**Hand-over after the visit to the cubicle builder**

The customer builds 12 kV switchgear cubicles. They need a three-pole indoor rotary disconnector with its own earthing switch. It lets their people work on the breaker while the busbar behind the partition stays live. It is worked by hand, always with the breaker open, in a dry room.

**Ratings (IEC 62271-102).** 12 kV, 50 Hz, 1000 A; 31.5 kA for 4 s, 80 kA peak, earthing switch included. Impulse 75 kV to earth and 85 kV across the open break. That means at least 120 mm in air to earth.

**Safety.** When it is open, nothing on the breaker side may be live from the busbar, including whatever passes through the partition. The breaker terminals must then be earthed. In service, the two switches must never both be closed.

**Fit**
- Bolts over an opening 730 mm wide, on four M12 at 760 x 300. The customer closes the opening above and below.
- Busbar on one side, breaker on the other, poles 250 mm apart. Bars are 80 wide with four M12 on a 40 mm square.
- Earth lugs are M12.
- Room with drive and moving parts: 1,100 wide, 750 high, 650 deep.
- At most 100 kg, for their lifting table.
- Bars may pull 500 N outward on a busbar terminal and press 300 N down on each breaker terminal.
- Heat: 150 W at most at full current.

**Drive.** Their hand mechanism has two drive tubes, bored 16 mm, and locks both ends of travel. It gives 160 Nm at either shaft for 250 N on the handle.

**Business.** 1,000 a year, a middle-priced product. The maker is a switchgear works. Its resin moulds go up to 400 mm long. Fitters set everything by hand, without a measuring machine.

**Design reasoning**

**A conductor that leaves the wall with the switch**

The safety clause decides the layout. The obvious rotary switch has three fixed wall bushings and blades turning on posts on the breaker side. When it opens, the breaker end of each bushing is still live, at least 120 mm out into the space where people work. So I let the conductor through the partition be the moving part. Each pole is a pair of copper blades in a resin bushing, and all three bushings turn about one axis in the opening. Closed, the blades join a busbar tongue on one side to a breaker tongue on the other. Open, both ends have left their tongues, and the breaker-side tips rest on earthed tabs on the frame.

The same blades can't earth the breaker terminals, because a rigid blade leaves both tongues together. That needs a second shaft, 210 mm below the first, with three blade pairs that swing up 70 degrees onto the lower ends of the breaker tongues.

The main travel is 62 degrees, which leaves over 125 mm between tongue and open blade. At 55 degrees it would be about 110 mm.

**Turning three live poles without a shaft through them**

A shaft along the axis would cross the live blades. One resin casting for all three poles would be some 670 mm long, beyond the moulds. So I cast three bushings, each 320 mm long, and clamp them between two folded halves of a cradle. Stub shafts enter a solid aluminium block at each end. The cradle rings each phase, so it is stainless steel; mild steel would heat up in the field.

Inside a bushing the rounded blade corners pass 2 mm from the bore, and the resin at the neck is 8 mm thick. With 6.9 kV across both, and resin counting as a quarter of its thickness, the air would see 6.9 / (2 + 2) = 1.7 kV/mm, or 2.4 at the peak. Air breaks down near 3. I therefore coat the bore and tie it to the blades, and coat the neck and tie it to the cradle. The voltage then lies across resin only.

**Contacts the handle has to move**

The tongues are 10 mm thick. Off the tongue, a sleeve keeps the blades 9 mm apart, so each follows up 0.5 mm. One spring per blade end gives 54 N/mm x 5 mm = 270 N. Bending about the tie bolt, that puts 270 x 116/141 = 220 N on each face. Twelve faces at 0.206 m and a friction of 0.2 need 12 x 220 x 0.206 x 0.2 = 109 Nm. A 400 N spring would take the whole 160 Nm in sliding alone. The spring presses through steel plates, which attract each other in a fault and add grip.

The main blades are 50 x 6 mm, 580 mm2 a pair and about 480 at a bolt hole, so 2.1 A/mm2. Terminal pads are brazed to the tongues, since every bolted joint adds resistance. At an estimated 40 micro-ohms a pole, the loss is 3 x 1000² x 0.00004 = 120 W.

In the earthing path, a 40 x 15 bar on the second shaft shorts the three phases. Only earth current then crosses the 300 mm2 braid to the frame. In a double earth fault that is 87% of 31.5 kA, or 91 A/mm2, against about 100 for 4 s.

**Posts, frame and fault forces**

At 80 kA peak and 250 mm pitch, the middle phase sees 0.173 x 80² / 0.25 = 4.4 kN per metre. The worst post is on the breaker side with the earthing switch closed. It holds about 0.35 m of conductor, so 1.6 kN, or some 270 Nm at its foot. A core 86 mm thick sees 4 MPa. One M16 holds each post, and two M8 beside it stop it turning.

The frame is 4 mm folded steel, welded. Its four main members weigh about 11 kg; the same outline in 10 mm section would weigh about 27 and nearly use up the mass limit. Sloping 2 mm sheets close the rails into stiff boxes and clear the turning bushings.

**Refusing the wrong order**

A lever on the earthing shaft pushes a bar towards a disc on the main rotor. The disc's rim stops the bar unless the main switch is open, when a notch faces it. With the bar in the notch, the rotor can't turn.

The fitters have no measuring machine, so the closed blades must align the fixed contacts, and that needs both switches closed once. A second notch allows it. When the earthing switch first opens, a sprung plunger inside the rotor shuts that notch, out of a finger's reach.

**Making a thousand a year**

Sheet parts are laser-cut and folded, with an inside radius of one thickness on the frame and holes clear of the bends. Posts and bushings are cast in epoxy by pressure gelation, the bushings with drafted bores and the posts with brass threads cast in. The aluminium brackets behind the contacts are gravity die cast, with stock on the seats that are milled. The spacers under them are pressure die cast and cored out. Blade plates are stamped, since there are 18 a switch. Blades and pads are cut from copper bar and silver-plated; shafts, bushes and sleeves are turned. I buy the fasteners, spring pins, weld studs, rivets, clips, shims and braid.

Assembly starts with the welded, painted frame, its bushes and the posts. The three poles are built up and clamped in the cradle. The rotor goes in, is shimmed to 0.5 mm of play at each end, and gets its stub shafts and pins. The interlock and earthing shaft follow. The fixed contacts are then aligned on the closed blades. Cams, cranks and clevises come last, and the four stop bolts are set.

**Check against the brief**

- **Air to earth, 120 mm:** met as drawn, with about 127 from the open cradle to the busbar-side contacts. It is tightest about halfway, where a corner of the turning cradle passes these live contacts. The posts are therefore 132 mm long and the spacers on them only 21 mm thick: the nearest edge is √(165² + 79²) = 183 mm from the axis and the cradle's corner 61, which leaves 122. With posts 4 mm shorter and spacers 4 mm thicker it would be about 118. The 2 mm in hand must cover folding and welding, and those tolerances have to be added up before release.
- **Impulse, 75 and 85 kV:** to be tested.
- **1000 A and 150 W:** 120 W is an estimate; to be tested.
- **31.5 kA for 4 s:** to be tested. The weak spot is the breaker tongue at its upper bolt hole, where it is notched over the bracket's seat. It is 46 mm wide there, which leaves 330 mm2 beside the hole: 31,500 / 330 = 95 A/mm2, and copper stands about 100. At 40 mm wide it would have about 270 mm2 and carry 117 A/mm2.
- **80 kA peak:** to be tested.
- **Breaker side dead when open, terminals earthed:** met. The open blades lie on earthed tabs, over 125 mm from the busbar tongues, and the terminals are earthed once the second shaft is closed.
- **Never both closed in service:** refused by the disc and plunger, and proved on every switch before it leaves. Their strength isn't shown: 160 Nm on the barred earthing shaft puts about 160 / 0.029 = 5.5 kN on the bar, and bar, guides and plunger have to be calculated for the handle's full effort.
- **Mounting, pole pitch, bars, lugs and drive tubes:** met, with M12 slots at 760 x 300, poles at 250, 80 mm pads drilled for M12 on 40, M12 earth connections and 16 mm spigots.
- **Room:** met, at 972 wide over the cranks, about 620 high with the earthing blades open, and 571 deep. The partition's face is 35 mm behind the main shaft. The closed earthing crank stands at 100 degrees and reaches 18 + 90 x 0.174 - 8 = 26 mm back, so it stays in front; at 108 degrees it would reach 3 mm behind the face. The open main crank does reach 54 mm behind it, some 500 to 540 mm from the middle, so the partition must end or be cut away there; this is still to be agreed with the customer. The gap would let a hand through to the live busbar side, so an earthed steel pocket round the crank's sweep must close it from behind, at least 120 mm from live parts. Its shape and its fixing to the customer's partition have to be worked out. The model doesn't have the pocket yet, and the release waits for it.
- **100 kg:** about 80 by estimate; to be weighed.
- **Terminal loads:** met. 300 N at 205 mm is 62 Nm, or 1 MPa in the post, where cast epoxy breaks at some 70; the 500 N pull, 77 mm off the post's axis, gives less.
- **160 Nm:** narrowly missed by the sum. Sliding takes 109 Nm. On the 1 in 10 lead-ins, the slope acts like another 0.1 of friction and brings the peak to 12 x 220 x 0.206 x 0.3 = 163. The lead-ins must be made shallower, then tested; at 1 in 20 the peak would be 136. Dry contacts would still exceed 160, so they must be greased at service.
- **Moulds up to 400 mm:** met, at 320.
- **Middle price:** not costed.

There is no return spring. Contact friction and the customer's lock hold each end position.

design.py (build123d, millimetres) builds the pieces and their assembly, and ends with product, the parts list, where each made piece names the folder of its shop programs. Its other words: bodies: what moves as one, the first standing still; joins: how the copies of a body hold; joints: a tree, each at 0 in the pose drawn; after: joints that move first; holds_by: the pair that keeps a setting, or hand, or load; stops: copies that meet at the end of a range; loops: pins that close a linkage; followers: pushed along until they touch; springs: their two ends; order: each copy with the way it comes from, and how far; show: about six seconds of the product at work; stands: false if it is held, hung or bolted down; mounted: what a wall, door or bench holds; along: threaded on before the wire is fixed; slings: cloth or cord fast to two bodies; part_of: the larger machine; in_place: wound, tied or threaded where it sits; yearly: how many are made in a year; spec: the ratings, loads, sizes and flows of such a product; turn: leaves its place by turning; harnesses: wires and cables with their ends, holds and runs, cut to length. Part 1 of 2:

FILE: design.py
"""Indoor rotary disconnector with earthing switch: three poles, 12 kV, 1000 A, 31.5 kA."""
from math import acos, asin, atan2, cos, degrees, hypot, radians, sin, sqrt, tan

from build123d import *


# Heights count from the main shaft, which runs along y; the drive is on the +y side.
SHAFT_Z = 250
POLES = (-250, 0, 250)
CLEAR = {8: 8.5, 10: 11, 12: 13, 16: 17.5}  # bolt holes
DRAFT, DIE_DRAFT, FORGE_DRAFT = 1, 2, 3

# Frame
FRAME_H, FRAME_X, FRAME_Y, FRAME_T, FLANGE = 450, 35, 350, 4, 50  # FRAME_Y: inner face of a side member
FRAME_TOP = FRAME_H - SHAFT_Z
FLANGE_X, RAIL_X, WEB_Y = FRAME_T - FRAME_X, FRAME_X - FRAME_T / 2, FRAME_Y + FRAME_T
MOUNT_Y, MOUNT_Z, MOUNT_SLOT = 380, 150, (25, 13)  # M12 on 760 x 300
POST_Z, UPPER_FOOT_X, RAIL_EDGE, TOP_LIP_Z, LOWER_LIP_Z = 120, -33, 75, 175, -167
PARTITION_T, KNEE_X, KNEE_Z, SLOPE = 2, -38, -193, 32
ACCESS = (80, 50)  # for a socket spanner
STRIP_W = 15
PLATE, PLATE_Y, RIVET_PITCH, RIVET_HOLE = (50, 80, 1), -125, 66, 3.3  # rating plate
EARTH_BOLT_Z, BOND_X, BOND_Y, BOND_Z, LUG_T = 100, 4, 105, -35, 2

# Shafts
BORE = 30
SHAFT_D, SHAFT_CHAMFER = BORE - 0.2, 1
EARTH_X, EARTH_Z = 8, -210
NEAR_END, STUB_Y, MAIN_END, EARTH_END = -390, 291, 471, 487
MAIN_OPEN, EARTH_OPEN = 62, 70
BUSH_D, BUSH_L, SEAT_D, SEAT_L, PRESS = 44, 4, 33, 8, 0.08
HUB_D, HUB_L, PIN_D = 40, 26, 8
THRUST_T, SHIM_T, DISC_T = 8, 1, 10  # shims are chosen on assembly, to suit the frame as welded
THRUST_Y = FRAME_Y - BUSH_L - 0.5  # end play against the bushes
ROTOR_Y = THRUST_Y - SHIM_T - DISC_T

# Insulators; ribs: first, count, pitch, core radius, crest radius, root radius
RIB_R = 55
POST_L, POST_BOSS, POST_RIBS = 132, 3, (23.5, 7, 15, 43, 4.4, 3)
BUSHING_L, BUSHING_RIBS = 320, (40, 8, 16, 46, 4, 3)
NECK_D, NECK_R, SHOULDER_X, PEG_D, BUSHING_BORE = 74, 2, FRAME_X + 0.3, 16, 58
RING_D, RING_T = 104, 1.5
LINER_T, LINER_L, SQUEEZE = 3, 7, 0.5
FINGER_T, FINGER_BEND, FINGER_ROOT, FINGER_L, FINGER_H, FINGER_TIP = 0.5, 4, 13, 61.5, 18, 5
CAP_D, CAP_FLATS, CAP_T, CAP_H, CAP_X, CAP_PLAY, CAP_DISH = 80, 74, 8, 20, 138, 0.3, (31, 34)
TOP_INSERT, BASE_INSERT = (8, 14, 40, 22), (16, 28, 40, 27)  # thread, diameter, length, thread depth
KEY_INSERT, KEY_PITCH = (8, 14, 30, 17), 60  # two M8 beside the M16 keep a post from turning
WAIST, WAIST_DEPTH = 4.5, 1
COARSE = {8: 1.25, 10: 1.5, 12: 1.75, 16: 2}
SPACER_D, SPACER_H, SPACER_WALL, SPACER_FLATS, SCREW_SQUARE, CORED_HOLE = 82, 21, 3, 54, 44, 10.5
NOTCHES = ((25, 12), (24, 16))  # half widths at mouth and floor
UPPER_SEAT, LOWER_SEAT = UPPER_FOOT_X - POST_L - SPACER_H, FRAME_X + POST_L + SPACER_H

# Fixed contacts
TONGUE_T, TONGUE_X, TONGUE_W, TONGUE_TIP = 10, 188, 55, -31
PAD_W, PAD_T, PAD_HOLE, PAD_SQUARE = 80, 7, 13.5, 40  # bar end 80, DIN 43673
GROOVE, BRAZE_GAP, BAR_R = 2, 0.05, 1
UPPER_PAD_L, UPPER_PAD_Z, LOWER_PAD_L, LOWER_PAD_Z = 140, 46, 76, 23
PAD_BOLTS = [(x, s * SCREW_SQUARE / 2) for x in (-232, -208) for s in (-1, 1)]
UPPER_BRACKET = (57, 108, 10, 11)  # reach, height, seat, end wall
LOWER_BRACKET = (54, 120, 8, 7)
SLIT_Z = -130  # from here down the seat is slit, and the tongue keeps its width
BRACKET_W, WEB_T, WEB_TIP, CAST_R, STOCK, SPOT_D = 68, 8, 41, 2.5, 2, 22
BRACKET_TOP = LOWER_PAD_Z - LOWER_PAD_L - 0.5
TONGUE_BOLTS = [(216, -73.5), (216, -161)]
SPOT_Y = 1.5 - TONGUE_T / 2 - WEB_T
EARTH_TONGUE_W, EARTH_TONGUE_TIP, EARTH_TONGUE_CORNER = 40, -237, 10
BEVEL_L, BEVEL = 10, 1  # shallow lead-in that spreads the blades
TAB_H, TAB_W, TAB_FOOT, TAB_FOOT_T, TAB_PITCH, TAB_HOLE, TAB_Z = 63, 18, 64, 6, 40, 10, 187

# Moving contacts
BLADE_L, BLADE_W, BLADE_T, CLAMP_X = 428, 50, 6, 181
TIE_X = 65
BLADE_Y = TONGUE_T / 2 + BLADE_T  # outer face
LOCK_W, LOCK_T, EAR_R, EAR_PITCH, EAR_HOLE, EAR_X = 32, 3, 8, 26, 6.2, 25
STUD_D, STUD_HEAD, STUD_H, HEEL_X = 6, 10.5, 3.6, 154
LOCK_Y = BLADE_Y + STUD_H + LOCK_T
TIE_D, GAP_D, GAP_BORE, GAP = 18, 10, 8.2, 9  # GAP: between the open blades, so each follows up 0.5
SPRING_D, SPRING_WIRE, SPRING_COILS, SPRING_FREE, SPRING_L = 18, 3, 4.5, 30, 25  # 270 N, set by the lock nut
CRADLE_X, CRADLE_Z, CRADLE_T, CRADLE_SLIT, WINDOW = 34, 54, 4, 1, (20, 24)  # it stays 122 from the contacts as it turns, and 127 when open
CRADLE_BOLTS, TUBE_D, TUBE_BORE = (-170, -80, 80, 170), 16, 9
BLOCK_W, BLOCK_H, BLOCK_L, BLOCK_PITCH, BLOCK_THREAD = 50, 2 * (CRADLE_Z - CRADLE_T), 45, 25, (10, 24)
BLOCK_Y = ROTOR_Y - BLOCK_L / 2
BLOCK_BOLTS = [(a * BLOCK_PITCH / 2, s * BLOCK_Y + b * BLOCK_PITCH / 2) for s in (-1, 1) for a in (-1, 1) for b in (-1, 1)]

# Earthing switch
EARTH_W, SHAFT_FLAT, LINK_T, FOOT_L, FOOT_BOLT_Y = 40, 11, 15, 52, 40  # SHAFT_FLAT: from the axis
FOOT_X, LINK_END = EARTH_X + SHAFT_FLAT + LINK_T, POLES[-1] + FOOT_L
FLAT_FROM, FLAT_TO = -ROTOR_Y - 0.5, LINK_END + 0.5
FOOT_BOLTS = [y + s * FOOT_BOLT_Y for y in POLES for s in (-1, 1)]
EARTH_TIE_X, EARTH_TAIL_X, DOWEL_X, EARTH_CLAMP_X, EARTH_TIP_X, DOWEL_D = 80, 108, 115, 180, 220, 6
RIDGE_X, RIDGE, RIDGE_FLANK, TIP_R = EARTH_CLAMP_X + EAR_X, 2, 25, 3
EARTH_BLADE_Y = BLADE_Y + RIDGE  # outer face

# Earth braid: 300 mm2, for 31.5 kA over 4 s
BRAID_Y, BRAID_W, BRAID_T, BRAID_STUD_Z, LOOP_BACK, LOOP_H, LOOP_CORNER = 125, 60, 8, -140, 26, 35, 19
BRAID_BOLTS = [BRAID_Y + s * BRAID_W / 4 for s in (-1, 1)]

# Stops: a bolt on each side of a shaft, and a cam with a lobe for each
CAM_T, CAM_R, LOBE_R, STOP_ARM = 8, 24, 8, 32
STOP_BLOCK, STOP_L, STOP_HEAD, STOP_SET = (16, 20, 10), 16, 5.3, 1.5  # STOP_SET: how far a bolt can be set in
CAM_Y, STOP_X = WEB_Y + STOP_BLOCK[1] / 2, FLANGE_X + STOP_SET + STOP_L + STOP_HEAD
STOPS = [STOP_ARM, EARTH_Z - STOP_ARM, -STOP_ARM, EARTH_Z + STOP_ARM]  # main and earth open, main and earth closed

# Interlock, inside the drive side
DISC_R, DISC_PIN_Z, DISC_PIN_L, DISC_PIN_HOLE, NOTCH_FLOOR, NOTCH_BACK, NOTCH_FLANK = 49, 24, 24, 16, 33, -14, 9
LEVER_R, LEVER_AT, LEVER_PIN_D, LEVER_PIN_OUT = 35, 110, 12, 4  # LEVER_AT: degrees above +x
BAR_L, BAR_W, BAR_EYE, BAR_PLAY, BAR_Y = 140, 16, 14, 0.5, ROTOR_Y + 2.5  # BAR_Y: inner face
GUIDE_Z, GUIDE_PITCH, GUIDE_LEAN, GUIDE_D, GUIDE_FOOT_D = -60, 28.7, 7, 12, 20
GUIDES = [(s * GUIDE_PITCH / 2 * cos(radians(GUIDE_LEAN)), GUIDE_Z + s * GUIDE_PITCH / 2 * sin(radians(GUIDE_LEAN))) for s in (-1, 1)]
LEVER_Y, GUIDE_NECK = BAR_Y - BAR_PLAY - CAM_T / 2, CAM_T + 2 * BAR_PLAY
GUIDE_FOOT = FRAME_Y - BAR_Y - CAM_T - BAR_PLAY
PIVOT_X, PIVOT_Z = EARTH_X + LEVER_R * cos(radians(LEVER_AT)), EARTH_Z + LEVER_R * sin(radians(LEVER_AT))
RAIL_NOTCH, PARTITION_NOTCH_X = (FRAME_Y - 28, -135), -13
PLUNGER_Z, PLUNGER_D, PLUNGER_L, PLUNGER_BORE, STEM_D, PLUNGER_PLAY = -42, 10, 30, 40, 6, 0.2
PLUNGER_TRAVEL = ROTOR_Y + DISC_T - BAR_Y
PLUNGER_SPRING = (9, 0.8, 7, 28)  # outside, wire, coils, free length
PLUNGER_SPRING_L = BAR_Y - PLUNGER_L - ROTOR_Y + PLUNGER_BORE
LEVER_CLIP, STEM_CLIP, CLIP_LAND, CLIP_PLAY = (9, 18.5, 1.1), (4, 9, 0.7), 3, 0.05  # DIN 6799: groove, outside, thickness

# Cranks
CRANK_R, CRANK_RING, CRANK_TIP, MAIN_SLEEVE_Y, EARTH_SLEEVE_Y = 90, 27, 18, 414, 446
SLEEVE_L, SLEEVE_PIN, ARM_AT, EYE_D, EYE_HOLE, WELD_PLAY = 125, 25, 105, 18, 12.3, 0.3
STRAP_L, STRAP_W, FORK_W, BLOCK_AT = 90, 25, 22, 70
ADJUSTER_D, ADJUSTER_L, SPIGOT_D, SPIGOT_L, RELIEF = 12, 55, 16, 25, (9.4, 4)
CLEVIS_REST = 180 - degrees(asin((CRANK_RING - CRANK_TIP) / CRANK_R) + atan2(STRAP_W / 2, BLOCK_AT)
                            + asin(CRANK_TIP / hypot(STRAP_W / 2, BLOCK_AT)))  # from the arm, with the block on its flank
MAIN_CRANK, EARTH_CRANK = 80, 100  # degrees above +x when closed

UP, DOWN, RIGHT, LEFT, BACK, FRONT = (0, 0, 1), (0, 0, -1), (1, 0, 0), (-1, 0, 0), (0, 1, 0), (0, -1, 0)
SIDES = (-1, 1)
BASE = (Align.CENTER, Align.CENTER, Align.MIN)
HANG = (Align.CENTER, Align.CENTER, Align.MAX)


def spoke(r, angle):
    return Vector(r * cos(radians(angle)), r * sin(radians(angle)))


def on_slope(x, side=1):
    """A point of the lower partition's middle plane, or with side -1 of the upper one's."""
    return x, side * (KNEE_Z + (side * x - KNEE_X) / tan(radians(SLOPE)))


# Middle lines (x, z) of the folded sections
EDGE = PARTITION_T / 2 * cos(radians(SLOPE))
LIP_X = KNEE_X + (LOWER_LIP_Z + FRAME_T / 2 - KNEE_Z) * tan(radians(SLOPE)) + PARTITION_T / 2 / cos(radians(SLOPE))
BEAM_X, ROOF_Z = UPPER_FOOT_X + FRAME_T / 2, FRAME_TOP - FRAME_T / 2
WALL_X, WALL_Z = CRADLE_X - CRADLE_T / 2, CRADLE_Z - CRADLE_T / 2
SIDE_PATH = [(FRAME_X, FRAME_T / 2), (-RAIL_X, FRAME_T / 2), (-RAIL_X, FLANGE)]
TOP_RAIL_PATH = [(BEAM_X, RAIL_EDGE), (BEAM_X, ROOF_Z), (RAIL_X, ROOF_Z), (RAIL_X, TOP_LIP_Z)]
LOWER_RAIL_PATH = [(RAIL_X, -RAIL_EDGE), (RAIL_X, LOWER_LIP_Z), (LIP_X, LOWER_LIP_Z)]
UPPER_PARTITION_PATH = [on_slope(UPPER_FOOT_X + FRAME_T + EDGE, -1), on_slope(-FLANGE_X - EDGE, -1)]
LOWER_PARTITION_PATH = [(KNEE_X, -SHAFT_Z), (KNEE_X, KNEE_Z), on_slope(-FLANGE_X - EDGE)]
CRADLE_PATH = [(-WALL_X, CRADLE_SLIT / 2), (-WALL_X, WALL_Z), (WALL_X, WALL_Z), (WALL_X, CRADLE_SLIT / 2)]
MIDDLE, VEE = EARTH_BLADE_Y - BLADE_T / 2, RIDGE + 1.5 * BLADE_T * (1 / cos(radians(RIDGE_FLANK)) - 1)
VEE_W = VEE / tan(radians(RIDGE_FLANK))
EARTH_BLADE_PATH = [(EARTH_TIP_X, MIDDLE), (RIDGE_X + VEE_W, MIDDLE), (RIDGE_X, MIDDLE - VEE), (RIDGE_X - VEE_W, MIDDLE),
                    (FOOT_X + BLADE_T / 2, MIDDLE), (FOOT_X + BLADE_T / 2, FOOT_L)]
FINGER_PATH = [(-TUBE_D / 2, FINGER_T / 2), (FINGER_ROOT, FINGER_T / 2), (FINGER_L, FINGER_H)]
LOOP = [(LOOP_CORNER - LOOP_BACK, -LOOP_H), (-LOOP_BACK, LOOP_CORNER - LOOP_H), (-LOOP_BACK, LOOP_H - LOOP_CORNER),
        (LOOP_CORNER - LOOP_BACK, LOOP_H)]
BRAID_PATH = [(FOOT_X + BRAID_T / 2, EARTH_Z + EARTH_W / 2), (FOOT_X + BRAID_T / 2, EARTH_Z - LOOP_H),
              *[(EARTH_X + x, EARTH_Z + z) for x, z in LOOP],
              (FRAME_X + BRAID_T / 2, EARTH_Z + LOOP_H), (FRAME_X + BRAID_T / 2, BRAID_STUD_Z + EARTH_W / 2)]


# ---------------------------------------------------------------- shared features

def folded(path, t, length, inside=1):
    """Sheet folded along y; inside: the radius in thicknesses."""
    with BuildPart() as sheet:
        with BuildSketch(Plane.XZ):
            with BuildLine():
                FilletPolyline(path, radius=(inside + 0.5) * t) if len(path) > 2 else Line(path)
            trace(line_width=t)
        extrude(amount=length / 2, both=True)
    return sheet.part


def ring(outside, bore, length):
    with BuildPart() as tube:
        Cylinder(outside / 2, length, align=BASE)
        Hole(bore / 2)
    return tube.part


def blind_thread(thread, depth):
    """The room of a tapped hole, drilled three pitches deeper."""
    r, drilled = round(thread - COARSE[thread], 1) / 2, depth + 3 * COARSE[thread]
    with BuildPart() as room:
        with BuildSketch(Plane.XZ):
            Polygon((0, 0), (0, -drilled - r * tan(radians(31))), (r, -drilled), (r, 0), align=None)
        revolve(axis=Axis.Z)
        Cylinder(thread / 2, depth, align=HANG)
    return room.part


def lever(r_root, r_tip, length):
    """Outline round two circles, the second on +x."""
    angle, tip = degrees(acos((r_root - r_tip) / length)), Vector(length, 0)
    with BuildSketch() as outline:
        with BuildLine():
            heel = ThreePointArc(spoke(r_root, angle), (-r_root, 0), spoke(r_root, -angle))
            toe = ThreePointArc(tip + spoke(r_tip, -angle), (length + r_tip, 0), tip + spoke(r_tip, angle))
            Line(heel @ 1, toe @ 0)
            Line(toe @ 1, heel @ 0)
        make_face()
    return outline.sketch


def ribs(first, count, pitch, core, crest, root):
    """Half section of a row of round ribs."""
    rise = RIB_R - crest - core - root
    flank = 90 - degrees(acos((crest + root) / hypot(pitch / 2, rise)) - atan2(rise, pitch / 2))
    with BuildSketch() as rib:
        with BuildLine():
            top = RadiusArc((RIB_R, 0), Vector(RIB_R - crest, 0) + spoke(crest, flank), -crest)
            foot = RadiusArc(Vector(core + root, pitch / 2) - spoke(root, flank), (core, pitch / 2), root)
            Line(top @ 1, foot @ 0)
            Polyline(foot @ 1, (0, pitch / 2), (0, 0))
            mirror(about=Plane.XZ)
        make_face()
    with BuildSketch() as row:
        with Locations([(0, first + k * pitch) for k in range(count)]):
            add(rib.sketch)
    return row.sketch


# ---------------------------------------------------------------- frame

def side_member(up):
    with BuildPart() as side:
        with Locations((0, up * (FRAME_TOP - FRAME_H / 2))):
            add(folded(SIDE_PATH, FRAME_T, FRAME_H))
        with Locations((0, 0), (EARTH_X, up * EARTH_Z)):
            Hole(SEAT_D / 2)
        with BuildSketch(Plane.YZ):
            with Locations([(s * MOUNT_Z, MOUNT_Y - FRAME_Y) for s in SIDES]):
                SlotOverall(*MOUNT_SLOT)
        extrude(amount=-FRAME_X, mode=Mode.SUBTRACT)
    return side.part


def make_near_side():
    return side_member(1)


def make_drive_side():
    with BuildPart() as side:
        add(side_member(-1))
        with Locations((EARTH_X, -EARTH_BOLT_Z)):
            Hole(CLEAR[12] / 2)
        with Locations([(x, -z) for x, z in GUIDES]):
            Hole((GUIDE_D + 0.1) / 2)
    return side.part


def post_rail(path, z):
    with BuildPart() as rail:
        add(folded(path, FRAME_T, 2 * FRAME_Y))
        with Locations(Plane.YZ), Locations([(y, z) for y in POLES]):
            Hole(CLEAR[16] / 2)
            with GridLocations(KEY_PITCH, 0, 2, 1):
                Hole(CLEAR[8] / 2)
    return rail.part


def make_top_rail():
    return post_rail(TOP_RAIL_PATH, POST_Z)


def make_lower_rail():
    with BuildPart() as rail:
        add(post_rail(LOWER_RAIL_PATH, -POST_Z))
        with Locations(Plane.YZ), Locations((PLATE_Y, -POST_Z)), GridLocations(RIVET_PITCH, 0, 2, 1):
            Hole(RIVET_HOLE / 2)
        with Locations((0, *RAIL_NOTCH)):  # way for the interlock
            Box(2 * FRAME_X, FLANGE, FLANGE, align=(Align.CENTER, Align.MIN, Align.MAX), mode=Mode.SUBTRACT)
    return rail.part


def partition(path, side):
    """Closes its rail into a stiff box, and slopes clear of the open bushings."""
    x = side * (KNEE_X - (POST_Z + KNEE_Z) * tan(radians(SLOPE)))
    with BuildPart() as sheet:
        add(folded(path, PARTITION_T, 2 * FRAME_Y))
        with BuildSketch(*[Location((x, y, -side * POST_Z), (0, 90 + SLOPE, 0)) for y in POLES]):
            SlotOverall(*ACCESS, rotation=90)
        extrude(amount=PARTITION_T, both=True, mode=Mode.SUBTRACT)
    return sheet.part


def make_upper_partition():
    return partition(UPPER_PARTITION_PATH, -1)


def make_lower_partition():
    x, z = on_slope(PARTITION_NOTCH_X)
    with BuildPart() as sheet:
        add(partition(LOWER_PARTITION_PATH, 1))
        with Locations(Location((x, BAR_Y - BAR_PLAY, z), (0, SLOPE - 90, 0))):  # keeps the interlock bar on its guides
            Box(2 * FLANGE, FLANGE, FRAME_T, align=(Align.MIN, Align.MIN, Align.CENTER), mode=Mode.SUBTRACT)
    return sheet.part


def make_locating_strip():
    """Bears on the edge of the cubicle's opening."""
    with BuildPart() as strip:
        Box(FRAME_H, STRIP_W, FRAME_T, align=BASE)
    return strip.part


def make_bush():
    with BuildPart() as bush:
        Cylinder(BUSH_D / 2, BUSH_L, align=HANG)
        Cylinder((SEAT_D + PRESS) / 2, SEAT_L, align=BASE)
        chamfer(bush.edges().group_by(Axis.Z)[-1], 0.4)
        Hole(BORE / 2)
    return bush.part


def make_thrust_washer():
    return ring(HUB_D, BORE, THRUST_T)


def make_stop_block():
    """Lies in the drive side's fold, and leads the blow on a stop into web and flange."""
    with BuildPart() as block:
        Box(*STOP_BLOCK, align=BASE)
        fillet(block.edges().filter_by(Axis.X).group_by(Axis.Z)[0].sort_by(Axis.Y)[-1], FRAME_T + 1)
        Hole(8 / 2)
    return block.part


def make_rating_plate():
    with BuildPart() as plate:
        with BuildSketch():
            RectangleRounded(*PLATE[:2], 3)
        extrude(amount=PLATE[2])
        with GridLocations(0, RIVET_PITCH, 1, 2):
            Hole(RIVET_HOLE / 2)
    return plate.part


# ---------------------------------------------------------------- insulators

def insert_body(thread, d, length, depth):
    """Knurled, with a waist that anchors it in the resin."""
    with BuildPart() as body:
        Cylinder(d / 2, length, align=HANG)
        with Locations((0, 0, WAIST - length)):
            add(ring(d, d - 2 * WAIST_DEPTH, WAIST), mode=Mode.SUBTRACT)
    return body.part


def insert(thread, d, length, depth):
    with BuildPart() as body:
        add(insert_body(thread, d, length, depth))
        add(blind_thread(thread, depth), mode=Mode.SUBTRACT)
    return body.part


def make_top_insert():
    return insert(*TOP_INSERT)


def make_base_insert():
    return insert(*BASE_INSERT)


def make_key_insert():
    return insert(*KEY_INSERT)


def make_post_insulator():
    first, _, _, core, _, _ = POST_RIBS
    with BuildPart() as post:
        with BuildSketch(Plane.XZ) as half:
            Rectangle(core, POST_L, align=Align.MIN)
            with Locations((0, POST_BOSS)):
                Rectangle(RIB_R, first - POST_BOSS, align=Align.MIN)
            fillet([half.vertices().sort_by_distance(p)[0] for p in ((core, POST_L), (RIB_R, POST_BOSS))], 1.5)
            add(ribs(*POST_RIBS))
        revolve(axis=Axis.Z)
        add(insert_body(*BASE_INSERT), rotation=(180, 0, 0), mode=Mode.SUBTRACT)
        with GridLocations(0, KEY_PITCH, 1, 2):
            add(insert_body(*KEY_INSERT), rotation=(180, 0, 0), mode=Mode.SUBTRACT)
        with Locations((0, 0, POST_L)), GridLocations(SCREW_SQUARE, SCREW_SQUARE, 2, 2):
            add(insert_body(*TOP_INSERT), mode=Mode.SUBTRACT)
    return post.part


def cap_outline(play):  # two flats key the cap in the bushing
    with BuildSketch() as outline:
        Circle((CAP_D - play) / 2)
        Rectangle(CAP_D, CAP_FLATS - play, mode=Mode.INTERSECT)
    return outline.sketch


def make_bushing():
    """Bore and neck are coated as screens, one live and one earthed, so that the field lies in the resin and not in air."""
    first, count, pitch, *_ = BUSHING_RIBS
    collar = first + (count - 1) * pitch
    with BuildPart() as bushing:
        with BuildSketch(Plane.XZ) as half:
            with Locations((0, collar)):
                Rectangle(RIB_R, BUSHING_L / 2 - collar, align=Align.MIN)
            fillet(half.vertices().sort_by_distance((RIB_R, BUSHING_L))[0], 1.5)
            add(ribs(*BUSHING_RIBS))
            Rectangle(RIB_R, SHOULDER_X, align=Align.MIN, mode=Mode.SUBTRACT)
            Rectangle(NECK_D / 2, first, align=Align.MIN)
            fillet(half.vertices().sort_by_distance((NECK_D / 2, SHOULDER_X))[0], NECK_R)
        revolve(axis=Axis.Z)
        Cone(BUSHING_BORE / 2, BUSHING_BORE / 2 + CAP_X * tan(radians(DRAFT)), CAP_X, align=BASE, mode=Mode.SUBTRACT)
        with BuildSketch(Plane.XY.offset(CAP_X)):
            add(cap_outline(0))
        extrude(amount=BUSHING_L / 2 - CAP_X, taper=-DRAFT, mode=Mode.SUBTRACT)
        mirror(about=Plane.XY)
        with Locations([Location((s * CRADLE_Z, 0, 0), (0, -s * 90, 0)) for s in SIDES]):  # pegs
            Cone(PEG_D / 2, PEG_D / 2 + 1, CRADLE_Z - NECK_D / 2 + 2, align=BASE)
    return bushing.part


def make_neck_ring():
    """Beds the neck in the cradle's cut edge, and covers the end of the earthed screen."""
    with BuildPart() as seat:
        Cylinder(RING_D / 2, RING_T, align=BASE)
        Cylinder(NECK_D / 2 + LINER_T, LINER_L, align=BASE)
        Hole(NECK_D / 2)
        fillet(seat.edges().group_by(Axis.Z)[0].sort_by(SortBy.RADIUS)[0], NECK_R)
    return seat.part


def make_screen_finger():  # ties the bore's screen to the blades, or the neck's to the cradle
    with BuildPart() as finger:
        add(folded(FINGER_PATH, FINGER_T, TUBE_D, FINGER_BEND))
        with BuildSketch():
            Polygon((-TUBE_D, 0), (FINGER_L + 1, 0), (FINGER_L + 1, FINGER_TIP / 2),
                    (FINGER_ROOT, TUBE_D / 2), (-TUBE_D, TUBE_D / 2), align=None)
            mirror(about=Plane.XZ)
        extrude(amount=2 * FINGER_H, both=True, mode=Mode.INTERSECT)
        Hole(CLEAR[8] / 2)
    return finger.part


def cap_dish():
    return Pos(Z=CAP_T) * Solid.make_cone(*CAP_DISH, CAP_H - CAP_T)


def make_end_cap():
    with BuildPart() as cap:
        with BuildSketch():
            add(cap_outline(CAP_PLAY))
        extrude(amount=CAP_H, taper=-DRAFT)
        add(cap_dish(), mode=Mode.SUBTRACT)
        with BuildSketch():  # the slots let the blades flex inward
            with GridLocations(0, TONGUE_T + BLADE_T - CAP_PLAY, 1, 2):
                RectangleRounded(BLADE_W + 2 * CAP_PLAY, BLADE_T + 3 * CAP_PLAY, 1)
        extrude(amount=CAP_T, taper=DRAFT, mode=Mode.SUBTRACT)
    return cap.part


# ---------------------------------------------------------------- fixed contacts

def make_contact_spacer():
    with BuildPart() as spacer:
        with BuildSketch():
            Circle(SPACER_D / 2)
            for k, (mouth, floor) in enumerate(NOTCHES):
                rim = sqrt(SPACER_D ** 2 / 4 - mouth ** 2)
                Polygon((floor, SPACER_FLATS / 2), (mouth, rim), (0, SPACER_D), (-mouth, rim), (-floor, SPACER_FLATS / 2),
                        align=None, rotation=180 * k, mode=Mode.SUBTRACT)
        extrude(amount=SPACER_H, taper=DIE_DRAFT)
        with BuildSketch() as core:  # cored out
            Circle(SPACER_D / 2 - SPACER_WALL)
            Rectangle(SPACER_D, SCREW_SQUARE - CORED_HOLE - 2 * SPACER_WALL, mode=Mode.INTERSECT)
            Circle(SPACER_FLATS / 2 - SPACER_WALL)
            fillet(core.vertices(), 2)
            with GridLocations(SCREW_SQUARE, SCREW_SQUARE, 2, 2):
                Circle(CORED_HOLE / 2)
        extrude(amount=SPACER_H, taper=DIE_DRAFT, mode=Mode.SUBTRACT)
    return spacer.part


def bracket(reach, height, wall, end, web_y, web_tip, wall_stock=0, web_stock=0):
    """An angle as cast: seat on z = 0, end wall at x = 0; stock goes on the wall's outer face or the web's inner one."""
    with BuildPart() as casting:
        with BuildSketch():
            with Locations((height / 2, web_y - web_stock / 2)):
                Rectangle(height, WEB_T + web_stock)
        extrude(amount=reach, taper=DRAFT)
        with BuildSketch(Plane.XZ):
            Polygon((end - 1, reach), (height, web_tip), (height, reach), align=None)
        extrude(amount=BRACKET_W, both=True, mode=Mode.SUBTRACT)
        for length, rise in ((height, wall), (end, reach)):
            with BuildSketch():
                with Locations(((length - wall_stock) / 2, 0)):
                    Rectangle(length + wall_stock, BRACKET_W)
            extrude(amount=rise, taper=DRAFT)
        fillet([e for e in casting.edges() if e.is_interior], CAST_R)
    return casting.part


def upper_casting():
    return bracket(*UPPER_BRACKET, 0, UPPER_BRACKET[2] + CAST_R, wall_stock=STOCK)


def lower_casting():
    return bracket(*LOWER_BRACKET, (TONGUE_T + WEB_T) / 2, WEB_TIP, web_stock=STOCK).mirror(Plane.XZ)


def make_upper_bracket():
    with BuildPart() as part:
        add(upper_casting())
        split(bisect_by=Plane.YZ)
        with Locations(Plane.YZ), Locations([(y, UPPER_SEAT - x) for x, y in PAD_BOLTS]):
            Hole(8 / 2)
        with Locations((POST_Z - UPPER_PAD_Z, 0)), GridLocations(SCREW_SQUARE, SCREW_SQUARE, 2, 2):
            Hole(CLEAR[8] / 2)
    return part.part


def make_lower_bracket():
    reach, height, wall, _ = LOWER_BRACKET
    with BuildPart() as part:
        add(lower_casting())
        with Locations((height / 2, 1, wall)):  # milled seat of the tongue
            Box(height, TONGUE_T + 2, reach, align=BASE, mode=Mode.SUBTRACT)
        with BuildSketch():
            SlotCenterPoint((height, 1), (BRACKET_TOP - SLIT_Z, 1), TONGUE_T + 2)
        extrude(amount=wall, mode=Mode.SUBTRACT)
        with Locations(Plane.XZ.offset(-SPOT_Y)), Locations([(BRACKET_TOP - z, x - LOWER_SEAT) for x, z in TONGUE_BOLTS]):
            Hole(CLEAR[12] / 2)
            Cylinder(SPOT_D / 2, WEB_T, align=BASE, mode=Mode.SUBTRACT)
        with Locations((BRACKET_TOP + POST_Z, 0)), GridLocations(SCREW_SQUARE, SCREW_SQUARE, 2, 2):
            Hole(CLEAR[8] / 2)
    return part.part


def copper_bar(length, width, t):
    """Drawn bar with rounded edges, along x from 0."""
    with BuildPart() as bar:
        with BuildSketch(Plane.YZ):
            with Locations((0, t / 2)):
                RectangleRounded(width, t, BAR_R)
        extrude(amount=length)
    return bar.part


def terminal(length, groove):
    width = TONGUE_T + 2 * BRAZE_GAP
    with BuildPart() as pad:
        add(copper_bar(length, PAD_W, PAD_T))
        with Locations((PAD_SQUARE, 0)), GridLocations(PAD_SQUARE, PAD_SQUARE, 2, 2):
            Hole(PAD_HOLE / 2)
        with BuildSketch(Plane.XY.offset(PAD_T)):
            with Locations((length - groove / 2, 0)):
                SlotCenterToCenter(groove, width)
        extrude(amount=-GROOVE, mode=Mode.SUBTRACT)
    return pad.part


def make_upper_terminal():
    with BuildPart() as pad:
        add(terminal(UPPER_PAD_L, TONGUE_W))
        with Locations([(x + TONGUE_X + UPPER_PAD_L, y) for x, y in PAD_BOLTS]):
            Hole(CLEAR[8] / 2)
    return pad.part


def make_lower_terminal():
    return terminal(LOWER_PAD_L, LOWER_PAD_L)


def make_upper_tongue():
    with BuildPart() as tongue:
        Box(TONGUE_W, UPPER_PAD_Z - PAD_T + GROOVE - TONGUE_TIP, TONGUE_T, align=(Align.MIN, Align.MIN, Align.CENTER))
        fillet(tongue.edges().filter_by(Axis.X).group_by(Axis.Y)[0], TONGUE_T / 2 - 0.05)  # lead-in
    return tongue.part


def make_lower_tongue():
    """Main tongue above and earthing tongue below, notched over the bracket's seat."""
    _, height, wall, _ = LOWER_BRACKET
    back, top, bottom = TONGUE_W - PAD_T + GROOVE, BRACKET_TOP + 0.5, BRACKET_TOP - height - 0.5
    heel = TONGUE_W - 0.5  # wide past the bolt holes, for 31.5 kA, and just behind the terminal's face
    with BuildPart() as tongue:
        with BuildSketch():
            Polygon((0, LOWER_PAD_Z), (0, top), (wall + 0.5, top), (wall + 0.5, SLIT_Z), (0.5, SLIT_Z - wall), (0, bottom),
                    (0, EARTH_TONGUE_TIP + EARTH_TONGUE_CORNER), (EARTH_TONGUE_CORNER, EARTH_TONGUE_TIP),
                    (EARTH_TONGUE_W, EARTH_TONGUE_TIP), (EARTH_TONGUE_W, EARTH_Z), (heel, SLIT_Z),
                    (heel, BRACKET_TOP), (back, BRACKET_TOP), (back, LOWER_PAD_Z), align=None)
        extrude(amount=TONGUE_T / 2, both=True)
        rows = tongue.edges().filter_by(Plane.XY).group_by(Axis.Y)
        fillet(rows[0] + rows[1] + rows[-1], TONGUE_T / 2 - 0.05)  # lead-ins
        with BuildSketch(Plane.YZ):
            with Locations((EARTH_TONGUE_TIP + TONGUE_T / 2, TONGUE_T / 2)):
                Polygon((BEVEL_L, 0), (-BEVEL_L, 0), (-BEVEL_L, -2 * BEVEL), align=None)
            mirror(about=Plane.XZ)
        extrude(amount=TONGUE_W, mode=Mode.SUBTRACT)
        with Locations([(x - TONGUE_X, z) for x, z in TONGUE_BOLTS]):
            Hole(CLEAR[12] / 2)
    return tongue.part


def tab_outline(stock):
    with BuildSketch() as tee:
        with Locations((0, TAB_H / 2)):
            SlotOverall(TAB_H + 2 * stock, TONGUE_T + 2 * stock, rotation=90)
        with Locations((0, TAB_FOOT_T / 2)):
            Rectangle(TAB_FOOT, TAB_FOOT_T + 2 * stock)
    return tee.sketch


def tab_forging():
    with BuildPart() as forging:
        with BuildSketch() as tee:
            add(tab_outline(STOCK))
            fillet(tee.vertices().sort_by_distance((0, TAB_FOOT_T))[:2], 2 * STOCK)
            fillet([v for v in tee.vertices() if abs(v.X) > TAB_PITCH / 2], STOCK)
        extrude(amount=TAB_W / 2, taper=FORGE_DRAFT)
        fillet(forging.edges().group_by(Axis.Z)[-1], 1.5)
        mirror(about=Plane.XY)
    return forging.part


def make_frame_tab():
    """Earths the open blades."""
    with BuildPart() as tab:
        extrude(tab_outline(0), TAB_W, both=True)
        add(tab_forging(), mode=Mode.INTERSECT)
        with Locations(Plane.XZ), GridLocations(TAB_PITCH, 0, 2, 1):
            Hole(TAB_HOLE / 2)
    return tab.part


# ---------------------------------------------------------------- rotor

def blade_section():
    """Drawn with the lead-ins on its inner face."""
    edge = BLADE_W / 2
    with BuildSketch() as profile:
        Polygon((edge - BEVEL_L, 0), (edge, BEVEL), (edge, BLADE_T), (-edge, BLADE_T), (-edge, BEVEL), (BEVEL_L - edge, 0), align=None)
        fillet([v for v in profile.vertices() if v.Y > 0], BAR_R)
    return profile.sketch


def make_main_blade():
    with BuildPart() as blade:
        extrude(Plane.YZ * blade_section(), BLADE_L / 2, both=True)
        with Locations([(s * x, 0) for x in (TIE_X, CLAMP_X) for s in SIDES]):
            Hole(CLEAR[8] / 2)
    return blade.part


def tee_plate(tail, *holes):
    """Stands on studs that bring the spring's force in over the tongue; in a fault the pair attract each other."""
    with BuildPart() as plate:
        with BuildSketch() as outline:
            with Locations((-tail, 0)):
                RectangleRounded(tail + EAR_X, LOCK_W, LOCK_T / 2, align=(Align.MIN, Align.CENTER))
            with Locations((EAR_X, 0)):
                SlotCenterToCenter(EAR_PITCH, 2 * EAR_R, rotation=90)
            fillet(outline.vertices().filter_by_position(Axis.X, 0, EAR_X - 1), LOCK_T / 2)
        extrude(amount=LOCK_T)
        Hole(CLEAR[8] / 2)
        with Locations(*[(EAR_X, s * EAR_PITCH / 2) for s in SIDES], *holes):
            Hole(EAR_HOLE / 2)
    return plate.part


def make_lock_plate():
    """Its tail keeps the end cap on its seat, and so the blades in the bushing."""
    return tee_plate(CLAMP_X - CAP_X - CAP_T, (HEEL_X - CLAMP_X, 0))


def make_blade_spacer():
    return ring(TIE_D, CLEAR[8], TONGUE_T)


def make_gap_sleeve():
    return ring(GAP_D, GAP_BORE, GAP)


def make_contact_spring():
    return ring(SPRING_D, SPRING_D - 2 * SPRING_WIRE, SPRING_L)


def make_cradle_half():
    """Non-magnetic, since it rings each phase."""
    with BuildPart() as half:
        add(folded(CRADLE_PATH, CRADLE_T, 2 * ROTOR_Y))
        with BuildSketch(Plane.YZ):
            with Locations([(y, 0) for y in POLES]):
                Circle(NECK_D / 2 + LINER_T - SQUEEZE)
            with GridLocations(2 * BLOCK_Y, 0, 2, 1):
                Rectangle(*WINDOW)
        extrude(amount=FRAME_X, both=True, mode=Mode.SUBTRACT)
        with Locations([(0, y) for y in POLES]):
            Hole(PEG_D / 2 + 0.4)
        with Locations([(0, y) for y in CRADLE_BOLTS]):
            Hole(CLEAR[8] / 2)
        with Locations(BLOCK_BOLTS):
            Hole(CLEAR[10] / 2)
    return half.part


def make_cradle_tube():
    return ring(TUBE_D, TUBE_BORE, BLOCK_H - FINGER_T)


def make_drive_block():  # solid, as it takes the overhung crank's bending
    with BuildPart() as block:
        Box(BLOCK_W, BLOCK_L, BLOCK_H)
        for plane, d in ((Plane.XZ, BORE), (Plane.YZ, PIN_D)):
            with Locations(plane):
                Hole(d / 2)
        with Locations(block.faces().filter_by(Axis.Z)), GridLocations(BLOCK_PITCH, BLOCK_PITCH, 2, 2):
            add(blind_thread(*BLOCK_THREAD), mode=Mode.SUBTRACT)
        with Locations(Plane.ZX.offset(BLOCK_L / 2)):  # for the interlock; one block serves both ends
            with GridLocations(2 * DISC_PIN_Z, 0, 2, 1):
                Hole(PIN_D / 2, DISC_PIN_HOLE)
            with Locations((PLUNGER_Z, 0)):
                CounterBoreHole(STEM_D / 2 + PLUNGER_PLAY, (PLUNGER_D + PLUNGER_PLAY) / 2, PLUNGER_BORE)
    return block.part


def sleeve(length, pin):
    with BuildPart() as tube:
        add(ring(HUB_D, BORE, length))
        with Locations(Location((0, 0, pin), (0, 90, 0))):
            Hole(PIN_D / 2)
    return tube.part


def make_hub():
    return sleeve(HUB_L, HUB_L / 2)


# Shafts: both ends, and cross holes (place, angle, diameter)
CAM_PIN = (CAM_T + HUB_L) / 2
IDLE_SHAFT = (STUB_Y, -NEAR_END, [(BLOCK_Y, 0, PIN_D)])
DRIVE_SHAFT = (STUB_Y, MAIN_END, [(BLOCK_Y, 0, PIN_D), (CAM_Y + CAM_PIN, 0, PIN_D),
                                  (MAIN_SLEEVE_Y + SLEEVE_PIN, -MAIN_CRANK, PIN_D)])
EARTH_SHAFT = (NEAR_END, EARTH_END, [(LEVER_Y - CAM_PIN, 0, PIN_D), (CAM_Y + CAM_PIN, 0, PIN_D),
                                     (EARTH_SLEEVE_Y + SLEEVE_PIN, -EARTH_CRANK, PIN_D),
                                     *[(y, 0, 10) for y in FOOT_BOLTS + BRAID_BOLTS]])


def shaft(start, end, holes):
    with BuildPart() as bar:
        Cylinder(SHAFT_D / 2, end - start, align=BASE)
        chamfer(bar.edges().filter_by(GeomType.CIRCLE), SHAFT_CHAMFER)
        for y, angle, d in holes:
            with Locations(Plane((0, 0, y - start), z_dir=spoke(1, angle))):
                Hole(d / 2, BORE)
    return bar.part


def make_idle_shaft():
    return shaft(*IDLE_SHAFT)


def make_drive_shaft():
    return shaft(*DRIVE_SHAFT)


# ---------------------------------------------------------------- earthing switch

def make_earthing_shaft():
    with BuildPart() as bar:
        add(shaft(*EARTH_SHAFT))
        with Locations((SHAFT_FLAT + BORE / 2, 0, FLAT_FROM - NEAR_END)):  # seat of the link bar
            Box(BORE, BORE, FLAT_TO - FLAT_FROM, align=BASE, mode=Mode.SUBTRACT)
    return bar.part


def make_link_bar():
    """Shorts the three pairs of earthing blades."""
    with BuildPart() as bar:
        with Locations((-ROTOR_Y, 0)):
            add(copper_bar(ROTOR_Y + LINK_END, EARTH_W, LINK_T))
        with Locations([(y, 0) for y in FOOT_BOLTS + BRAID_BOLTS]):
            Hole(CLEAR[10] / 2)
    return bar.part


def make_earthing_blade():
    """The flute's back is the ridge that makes contact; the pressure plate's studs lie in it."""
    with BuildPart() as blade:
        with BuildLine(Plane.XZ):
            FilletPolyline(EARTH_BLADE_PATH, radius=1.5 * BLADE_T)
        with BuildSketch(Plane.YZ.offset(EARTH_TIP_X)):
            with Locations((0, MIDDLE)):
                RectangleRounded(EARTH_W, BLADE_T, BAR_R)
        sweep()
        with BuildSketch(Plane.XZ):
            with Locations((EARTH_TIP_X - TIP_R, EARTH_BLADE_Y - TIP_R)):
                Rectangle(2 * TIP_R, 2 * TIP_R, align=Align.MIN)
                Circle(TIP_R, mode=Mode.SUBTRACT)
        extrude(amount=EARTH_W, both=True, mode=Mode.SUBTRACT)
        with Locations((EARTH_TIE_X, 0), (EARTH_CLAMP_X, 0)):
            Hole(CLEAR[8] / 2)
        with Locations((DOWEL_X, 0)):
            Hole(DOWEL_D / 2)
        with Locations(Plane.YZ), Locations((0, FOOT_BOLT_Y)):
            Hole(CLEAR[10] / 2)
    return blade.part


def make_earthing_spacer():
    return ring(TIE_D, CLEAR[8], TONGUE_T + 2 * RIDGE)


def make_earthing_sleeve():
    return ring(GAP_D, GAP_BORE, GAP + 2 * RIDGE)


def make_pressure_plate():
    return tee_plate(EARTH_CLAMP_X - EARTH_TAIL_X, (DOWEL_X - EARTH_CLAMP_X, 0))


# ---------------------------------------------------------------- drive

def cam(shaft_x, travel):
    """Closed, one lobe lies on its stop bolt; open, the other."""
    lobe = Vector(STOP_X + LOBE_R - shaft_x, STOP_ARM)
    angle = degrees(atan2(lobe.Y, lobe.X))
    with BuildPart() as plate:
        with BuildSketch():
            Circle(CAM_R)
            for tip in (lobe, spoke(lobe.length, travel - angle)):
                SlotCenterPoint(tip / 2, tip, 2 * LOBE_R)
        extrude(amount=CAM_T / 2, both=True)
        Hole((BORE + 0.5) / 2)
    return plate.part


def make_main_cam():
    return cam(0, MAIN_OPEN)


def make_earthing_cam():
    return cam(EARTH_X, EARTH_OPEN)


def make_lock_disc():
    """Its rim bars the earthing switch. One notch takes the bar with the rotor fully open; the plunger shuts the other."""
    with BuildPart() as disc:
        with BuildSketch(mode=Mode.PRIVATE) as notch:
            with Locations((NOTCH_BACK, -NOTCH_FLOOR)):
                RectangleRounded(NOTCH_FLANK - NOTCH_BACK, DISC_R, 2, align=(Align.MIN, Align.MAX))
        with BuildSketch():
            Circle(DISC_R)
            for angle in (0, -MAIN_OPEN):
                add(notch.sketch, rotation=angle, mode=Mode.SUBTRACT)
        extrude(amount=DISC_T)
        Hole((BORE + 0.5) / 2)
        with GridLocations(0, 2 * DISC_PIN_Z, 1, 2):
            Hole(PIN_D / 2)
    return disc.part


def make_interlock_lever():
    with BuildPart() as arm:
        extrude(lever(CAM_R, BAR_EYE, LEVER_R), CAM_T / 2, both=True)
        Hole((BORE + 0.5) / 2)
        with Locations((LEVER_R, 0)):
            Hole((LEVER_PIN_D + 0.1) / 2)
    return arm.part


def clipped_pin(d, length, groove, _, t):
    """Its groove for an E-clip starts at z = 0."""
    with BuildPart() as pin:
        with Locations((0, 0, CLIP_LAND)):
            Cylinder(d / 2, length + CLIP_LAND, align=HANG)
        add(ring(d, groove, t + CLIP_PLAY), mode=Mode.SUBTRACT)
    return pin.part


def make_lever_pin():
    return clipped_pin(LEVER_PIN_D, GUIDE_NECK + CAM_T + LEVER_PIN_OUT, *LEVER_CLIP)


def make_interlock_bar():
    with BuildPart() as bar:
        with BuildSketch():
            Circle(BAR_EYE)
            RectangleRounded(BAR_L, BAR_W, 2, align=(Align.MIN, Align.CENTER))
        extrude(amount=CAM_T / 2, both=True)
        Hole((LEVER_PIN_D + 0.3) / 2)
    return bar.part


def make_guide():  # located by its spigot, and plug-welded
    with BuildPart() as guide:
        Cylinder(GUIDE_FOOT_D / 2, GUIDE_FOOT, align=BASE)
        with Locations((0, 0, -FRAME_T)):
            Cylinder(GUIDE_D / 2, FRAME_T + GUIDE_FOOT + GUIDE_NECK, align=BASE)
    return guide.part


def make_plunger_pin():
    length = BLOCK_L + DISC_T
    with BuildPart() as pin:
        add(clipped_pin(STEM_D, length, *STEM_CLIP))
        with Locations((0, 0, -length)):
            Cylinder(PLUNGER_D / 2, PLUNGER_L, align=BASE)
    return pin.part


def make_plunger_spring():
    outside, wire, *_ = PLUNGER_SPRING
    return ring(outside, outside - 2 * wire, PLUNGER_SPRING_L)


def make_crank_sleeve():
    return sleeve(SLEEVE_L, SLEEVE_PIN)


def make_crank_arm():
    with BuildPart() as arm:
        extrude(lever(CRANK_RING, CRANK_TIP, CRANK_R), CAM_T / 2, both=True)
        Hole((HUB_D + WELD_PLAY) / 2)
        with Locations((CRANK_R, 0)):
            Hole((EYE_D + WELD_PLAY) / 2)
    return arm.part


def make_crank_eye():
    return ring(EYE_D, EYE_HOLE, FORK_W - 1)


def make_clevis_strap():
    with BuildPart() as strap:
        with BuildSketch():
            Circle(STRAP_W / 2)
            Rectangle(STRAP_L, STRAP_W, align=(Align.MIN, Align.CENTER))
        extrude(amount=FRAME_T / 2, both=True)
        Hole(EYE_HOLE / 2)
    return strap.part


def make_clevis_block():
    with BuildPart() as block:
        Box(FORK_W, STRAP_W, STRAP_W, align=BASE)
        Hole(ADJUSTER_D / 2)
    return block.part


def make_adjuster():
    """M12, with a spigot for the drive tube."""
    with BuildPart() as rod:
        Cylinder(ADJUSTER_D / 2, ADJUSTER_L, align=BASE)
        chamfer(rod.edges().group_by(Axis.Z)[-1], 1.2)
        Cylinder(SPIGOT_D / 2, SPIGOT_L, align=HANG)
        add(ring(SPIGOT_D, *RELIEF), mode=Mode.SUBTRACT)
    return rod.part


# ---------------------------------------------------------------- bought parts

FLATS = {8: 13, 10: 16, 12: 18, 16: 24}
HEAD = {8: STOP_HEAD, 10: 6.4, 12: 7.5, 16: 10}


def hexagon(flats, height):
    with BuildPart() as head:
        with BuildSketch():
            RegularPolygon(flats / 2, 6, major_radius=False)
        extrude(amount=height)
        Cone(0.49 * flats + 1.5 * height, 0.49 * flats, height, align=BASE, mode=Mode.INTERSECT)
    return head.part


def make_bolt(d, length):
    with BuildPart() as bolt:
        add(hexagon(FLATS[d], HEAD[d]))
        Cylinder(d / 2, length, align=HANG)
    return bolt.part


def make_nut(d, height, collar=0):
    with BuildPart() as nut:
        add(hexagon(FLATS[d], height))
        Cylinder(0.45 * FLATS[d], height + collar, align=BASE)
        Hole(d / 2)
    return nut.part


def make_cap_screw(d, length, head, key):
    with BuildPart() as screw:
        Cylinder(head / 2, d, align=BASE)
        Cylinder(d / 2, length, align=HANG)
        with BuildSketch(Plane.XY.offset(d)):
            RegularPolygon(key / 2, 6, major_radius=False)
        extrude(amount=-0.55 * d, mode=Mode.SUBTRACT)
    return screw.part


def make_block_bolt():  # a low button head keeps its distance from the contacts
    with BuildPart() as screw:
        with BuildSketch(Plane.XZ):
            with BuildLine():
                dome = RadiusArc((17.5 / 2, 0.8), (4, 5.5), -10)
                Polyline(dome @ 1, (0, 5.5), (0, -25), (5, -25), (5, 0), (17.5 / 2, 0), dome @ 0)
            make_face()
        revolve(axis=Axis.Z)
        with BuildSketch(Plane.XY.offset(5.5)):
            RegularPolygon(3, 6, major_radius=False)
        extrude(amount=-3.1, mode=Mode.SUBTRACT)
    return screw.part


def make_weld_stud(d, length):
    with BuildPart() as stud:
        Cylinder((d + 1) / 2, 1, align=BASE)
        chamfer(stud.edges().group_by(Axis.Z)[-1], 0.25)
        Cylinder(0.45 * d, 2, align=BASE)
        with Locations((0, 0, 2)):
            Cylinder(d / 2, length - 2, align=BASE)
        chamfer(stud.edges().group_by(Axis.Z)[-1], 0.75)
    return stud.part


def make_clevis_pin():
    with BuildPart() as pin:
        Cylinder(10, 4, align=BASE)
        Cylinder(6, 40, align=HANG)
        with Locations(Location((0, 0, -34.5), (90, 0, 0))):
            Hole(1.6)
    return pin.part


def make_split_pin():
    with BuildPart() as pin:
        Cylinder(1.4, 14, align=HANG)
        with Locations([Location((0, 0, -14), (s * 60, 0, 0)) for s in SIDES]):
            Box(2, 1.4, 8, align=HANG)
        with Locations(Location((0, 0, 2.2), (0, 90, 0))):
            Cylinder(2.8, 1.4)
            Hole(1.4, 2)
    return pin.part


def make_spring_pin(d, length, wall=1.5):
    with BuildPart() as pin:
        Cylinder(d / 2, length, align=HANG)
        chamfer(pin.edges().filter_by(GeomType.CIRCLE), 1.2 * wall, wall / 2)
        Hole(d / 2 - wall)
        with Locations((0, -d / 2)):
            Box(0.12 * d, d, length, align=HANG, mode=Mode.SUBTRACT)
    return pin.part


def make_rivet():
    with BuildPart() as rivet:
        Cone(3.35, 2, 1.3, align=BASE)
        Cylinder(1.6, FRAME_T + PLATE[2], align=HANG)
        with Locations((0, 0, -FRAME_T - PLATE[2])):
            Cone(1.7, 2.3, 3, align=HANG)
    return rivet.part

def make_pressure_stud():
    """A round-headed rivet, as set in its plate."""
    r = (STUD_HEAD ** 2 / 4 + STUD_H ** 2) / (2 * STUD_H)
    with BuildPart() as rivet:
        with Locations((0, 0, STUD_H - r)):
            Sphere(r)
        split(bisect_by=Plane.XY)
        Cylinder(STUD_D / 2, LOCK_T / 2, align=HANG)
        mirror(about=Plane.XY.offset(-LOCK_T / 2))
    return rivet.part


def make_clip(groove, outside, t):
    with BuildPart() as clip:
        add(ring(outside, groove, t))
        Box(outside, 0.8 * groove, t, align=(Align.MIN, Align.CENTER, Align.MIN), mode=Mode.SUBTRACT)
    return clip.part


def make_earth_braid():  # loops round the shaft, and slackens as the earthing switch opens
    with BuildPart() as braid:
        add(folded(BRAID_PATH, BRAID_T, BRAID_W))
        with Locations(Plane.YZ.offset(FRAME_X)):
            with Locations([(y - BRAID_Y, EARTH_Z) for y in BRAID_BOLTS]):
                Hole(CLEAR[10] / 2, BRAID_T)
            with Locations((0, BRAID_STUD_Z)):
                Hole(PAD_HOLE / 2, BRAID_T)
    return braid.part


# ---------------------------------------------------------------- places

def at(x, y, z, way=UP, turn=0):
    """A place measured from the main shaft, with the piece's z along way."""
    return Plane((x, y, z + SHAFT_Z), x_dir=UP if way[0] else RIGHT, z_dir=way).location * Rot(0, 0, turn)


def beside(places, dy, side=None):
    """Places dy along y from the poles' middle planes, facing outward."""
    return [at(x, y + dy, z, (0, side or dy, 0)) for x, y, z in places]


POSTS = [at(UPPER_FOOT_X, y, POST_Z, LEFT) for y in POLES] + [at(FRAME_X, y, -POST_Z, RIGHT) for y in POLES]
SQUARE = GridLocations(SCREW_SQUARE, SCREW_SQUARE, 2, 2).locations
KEYS = [p * Pos(0, s * KEY_PITCH / 2) * Rot(180, 0, 0) for p in POSTS for s in SIDES]
WALLS = 3 * [UPPER_BRACKET[2]] + 3 * [LOWER_BRACKET[2]]
TIES = [(s * TIE_X, y, 0) for y in POLES for s in SIDES] + [(EARTH_TIE_X, y, EARTH_Z) for y in POLES]
CLAMPS = [(s * CLAMP_X, y, 0) for y in POLES for s in SIDES] + [(EARTH_CLAMP_X, y, EARTH_Z) for y in POLES]
LOCK_PLATES = [at(*p, (0, s, 0), 180 * (p[0] < 0)) * Pos(Z=BLADE_Y + STUD_H) for p in CLAMPS for s in SIDES]
STUDS = [p * Pos(EAR_X, s * EAR_PITCH / 2) for p in LOCK_PLATES for s in SIDES] + [p * Pos(HEEL_X - CLAMP_X, 0) for p in LOCK_PLATES[:12]]
TIE_HEADS = [at(x, y - BLADE_Y - FINGER_T * (x > 0), z, FRONT) for x, y, z in TIES[:6]] + beside(TIES[6:], -EARTH_BLADE_Y)
DOWELS = [at(DOWEL_X, y, EARTH_Z, (0, s, 0)) * Pos(Z=EARTH_BLADE_Y) for y in POLES for s in SIDES]
TUBES = [at(0, y, -BLOCK_H / 2, UP, 90 if k % 2 else -90) for k, y in enumerate(CRADLE_BOLTS)]
SHAFTS = [(0, 0), (EARTH_X, EARTH_Z)]
SHIMS = [at(x, s * (THRUST_Y - k * SHIM_T), z, (0, -s, 0)) for x, z in SHAFTS for s, k in ((1, 0), (-1, 0), (-1, 1), (-1, 2))]
PAD_SEATS = [at(x, y + dy, UPPER_PAD_Z - PAD_T, DOWN) for y in POLES for x, dy in PAD_BOLTS]
TONGUE_SEATS = [(x, y, z) for y in POLES for x, z in TONGUE_BOLTS]
POST_SEATS = [p * q * Pos(Z=POST_L + SPACER_H + t) for p, t in zip(POSTS, WALLS) for q in SQUARE]
BLOCK_SEATS = [at(x, y, s * CRADLE_Z, (0, 0, s)) for s in SIDES for x, y in BLOCK_BOLTS]
TAB_SEATS = [at(FRAME_X + TAB_FOOT_T, y + s * TAB_PITCH / 2, TAB_Z, RIGHT) for y in POLES for s in SIDES]
FOOT_SEATS = [at(FOOT_X + BLADE_T, y, EARTH_Z, RIGHT) for y in FOOT_BOLTS]
EARTH_SEAT, STUD_SEAT = at(EARTH_X, WEB_Y, EARTH_BOLT_Z, BACK), at(FRAME_X + BRAID_T, BRAID_Y, BRAID_STUD_Z, RIGHT)
BRAID_SEATS = [at(FOOT_X + BRAID_T, y, EARTH_Z, RIGHT) for y in BRAID_BOLTS]
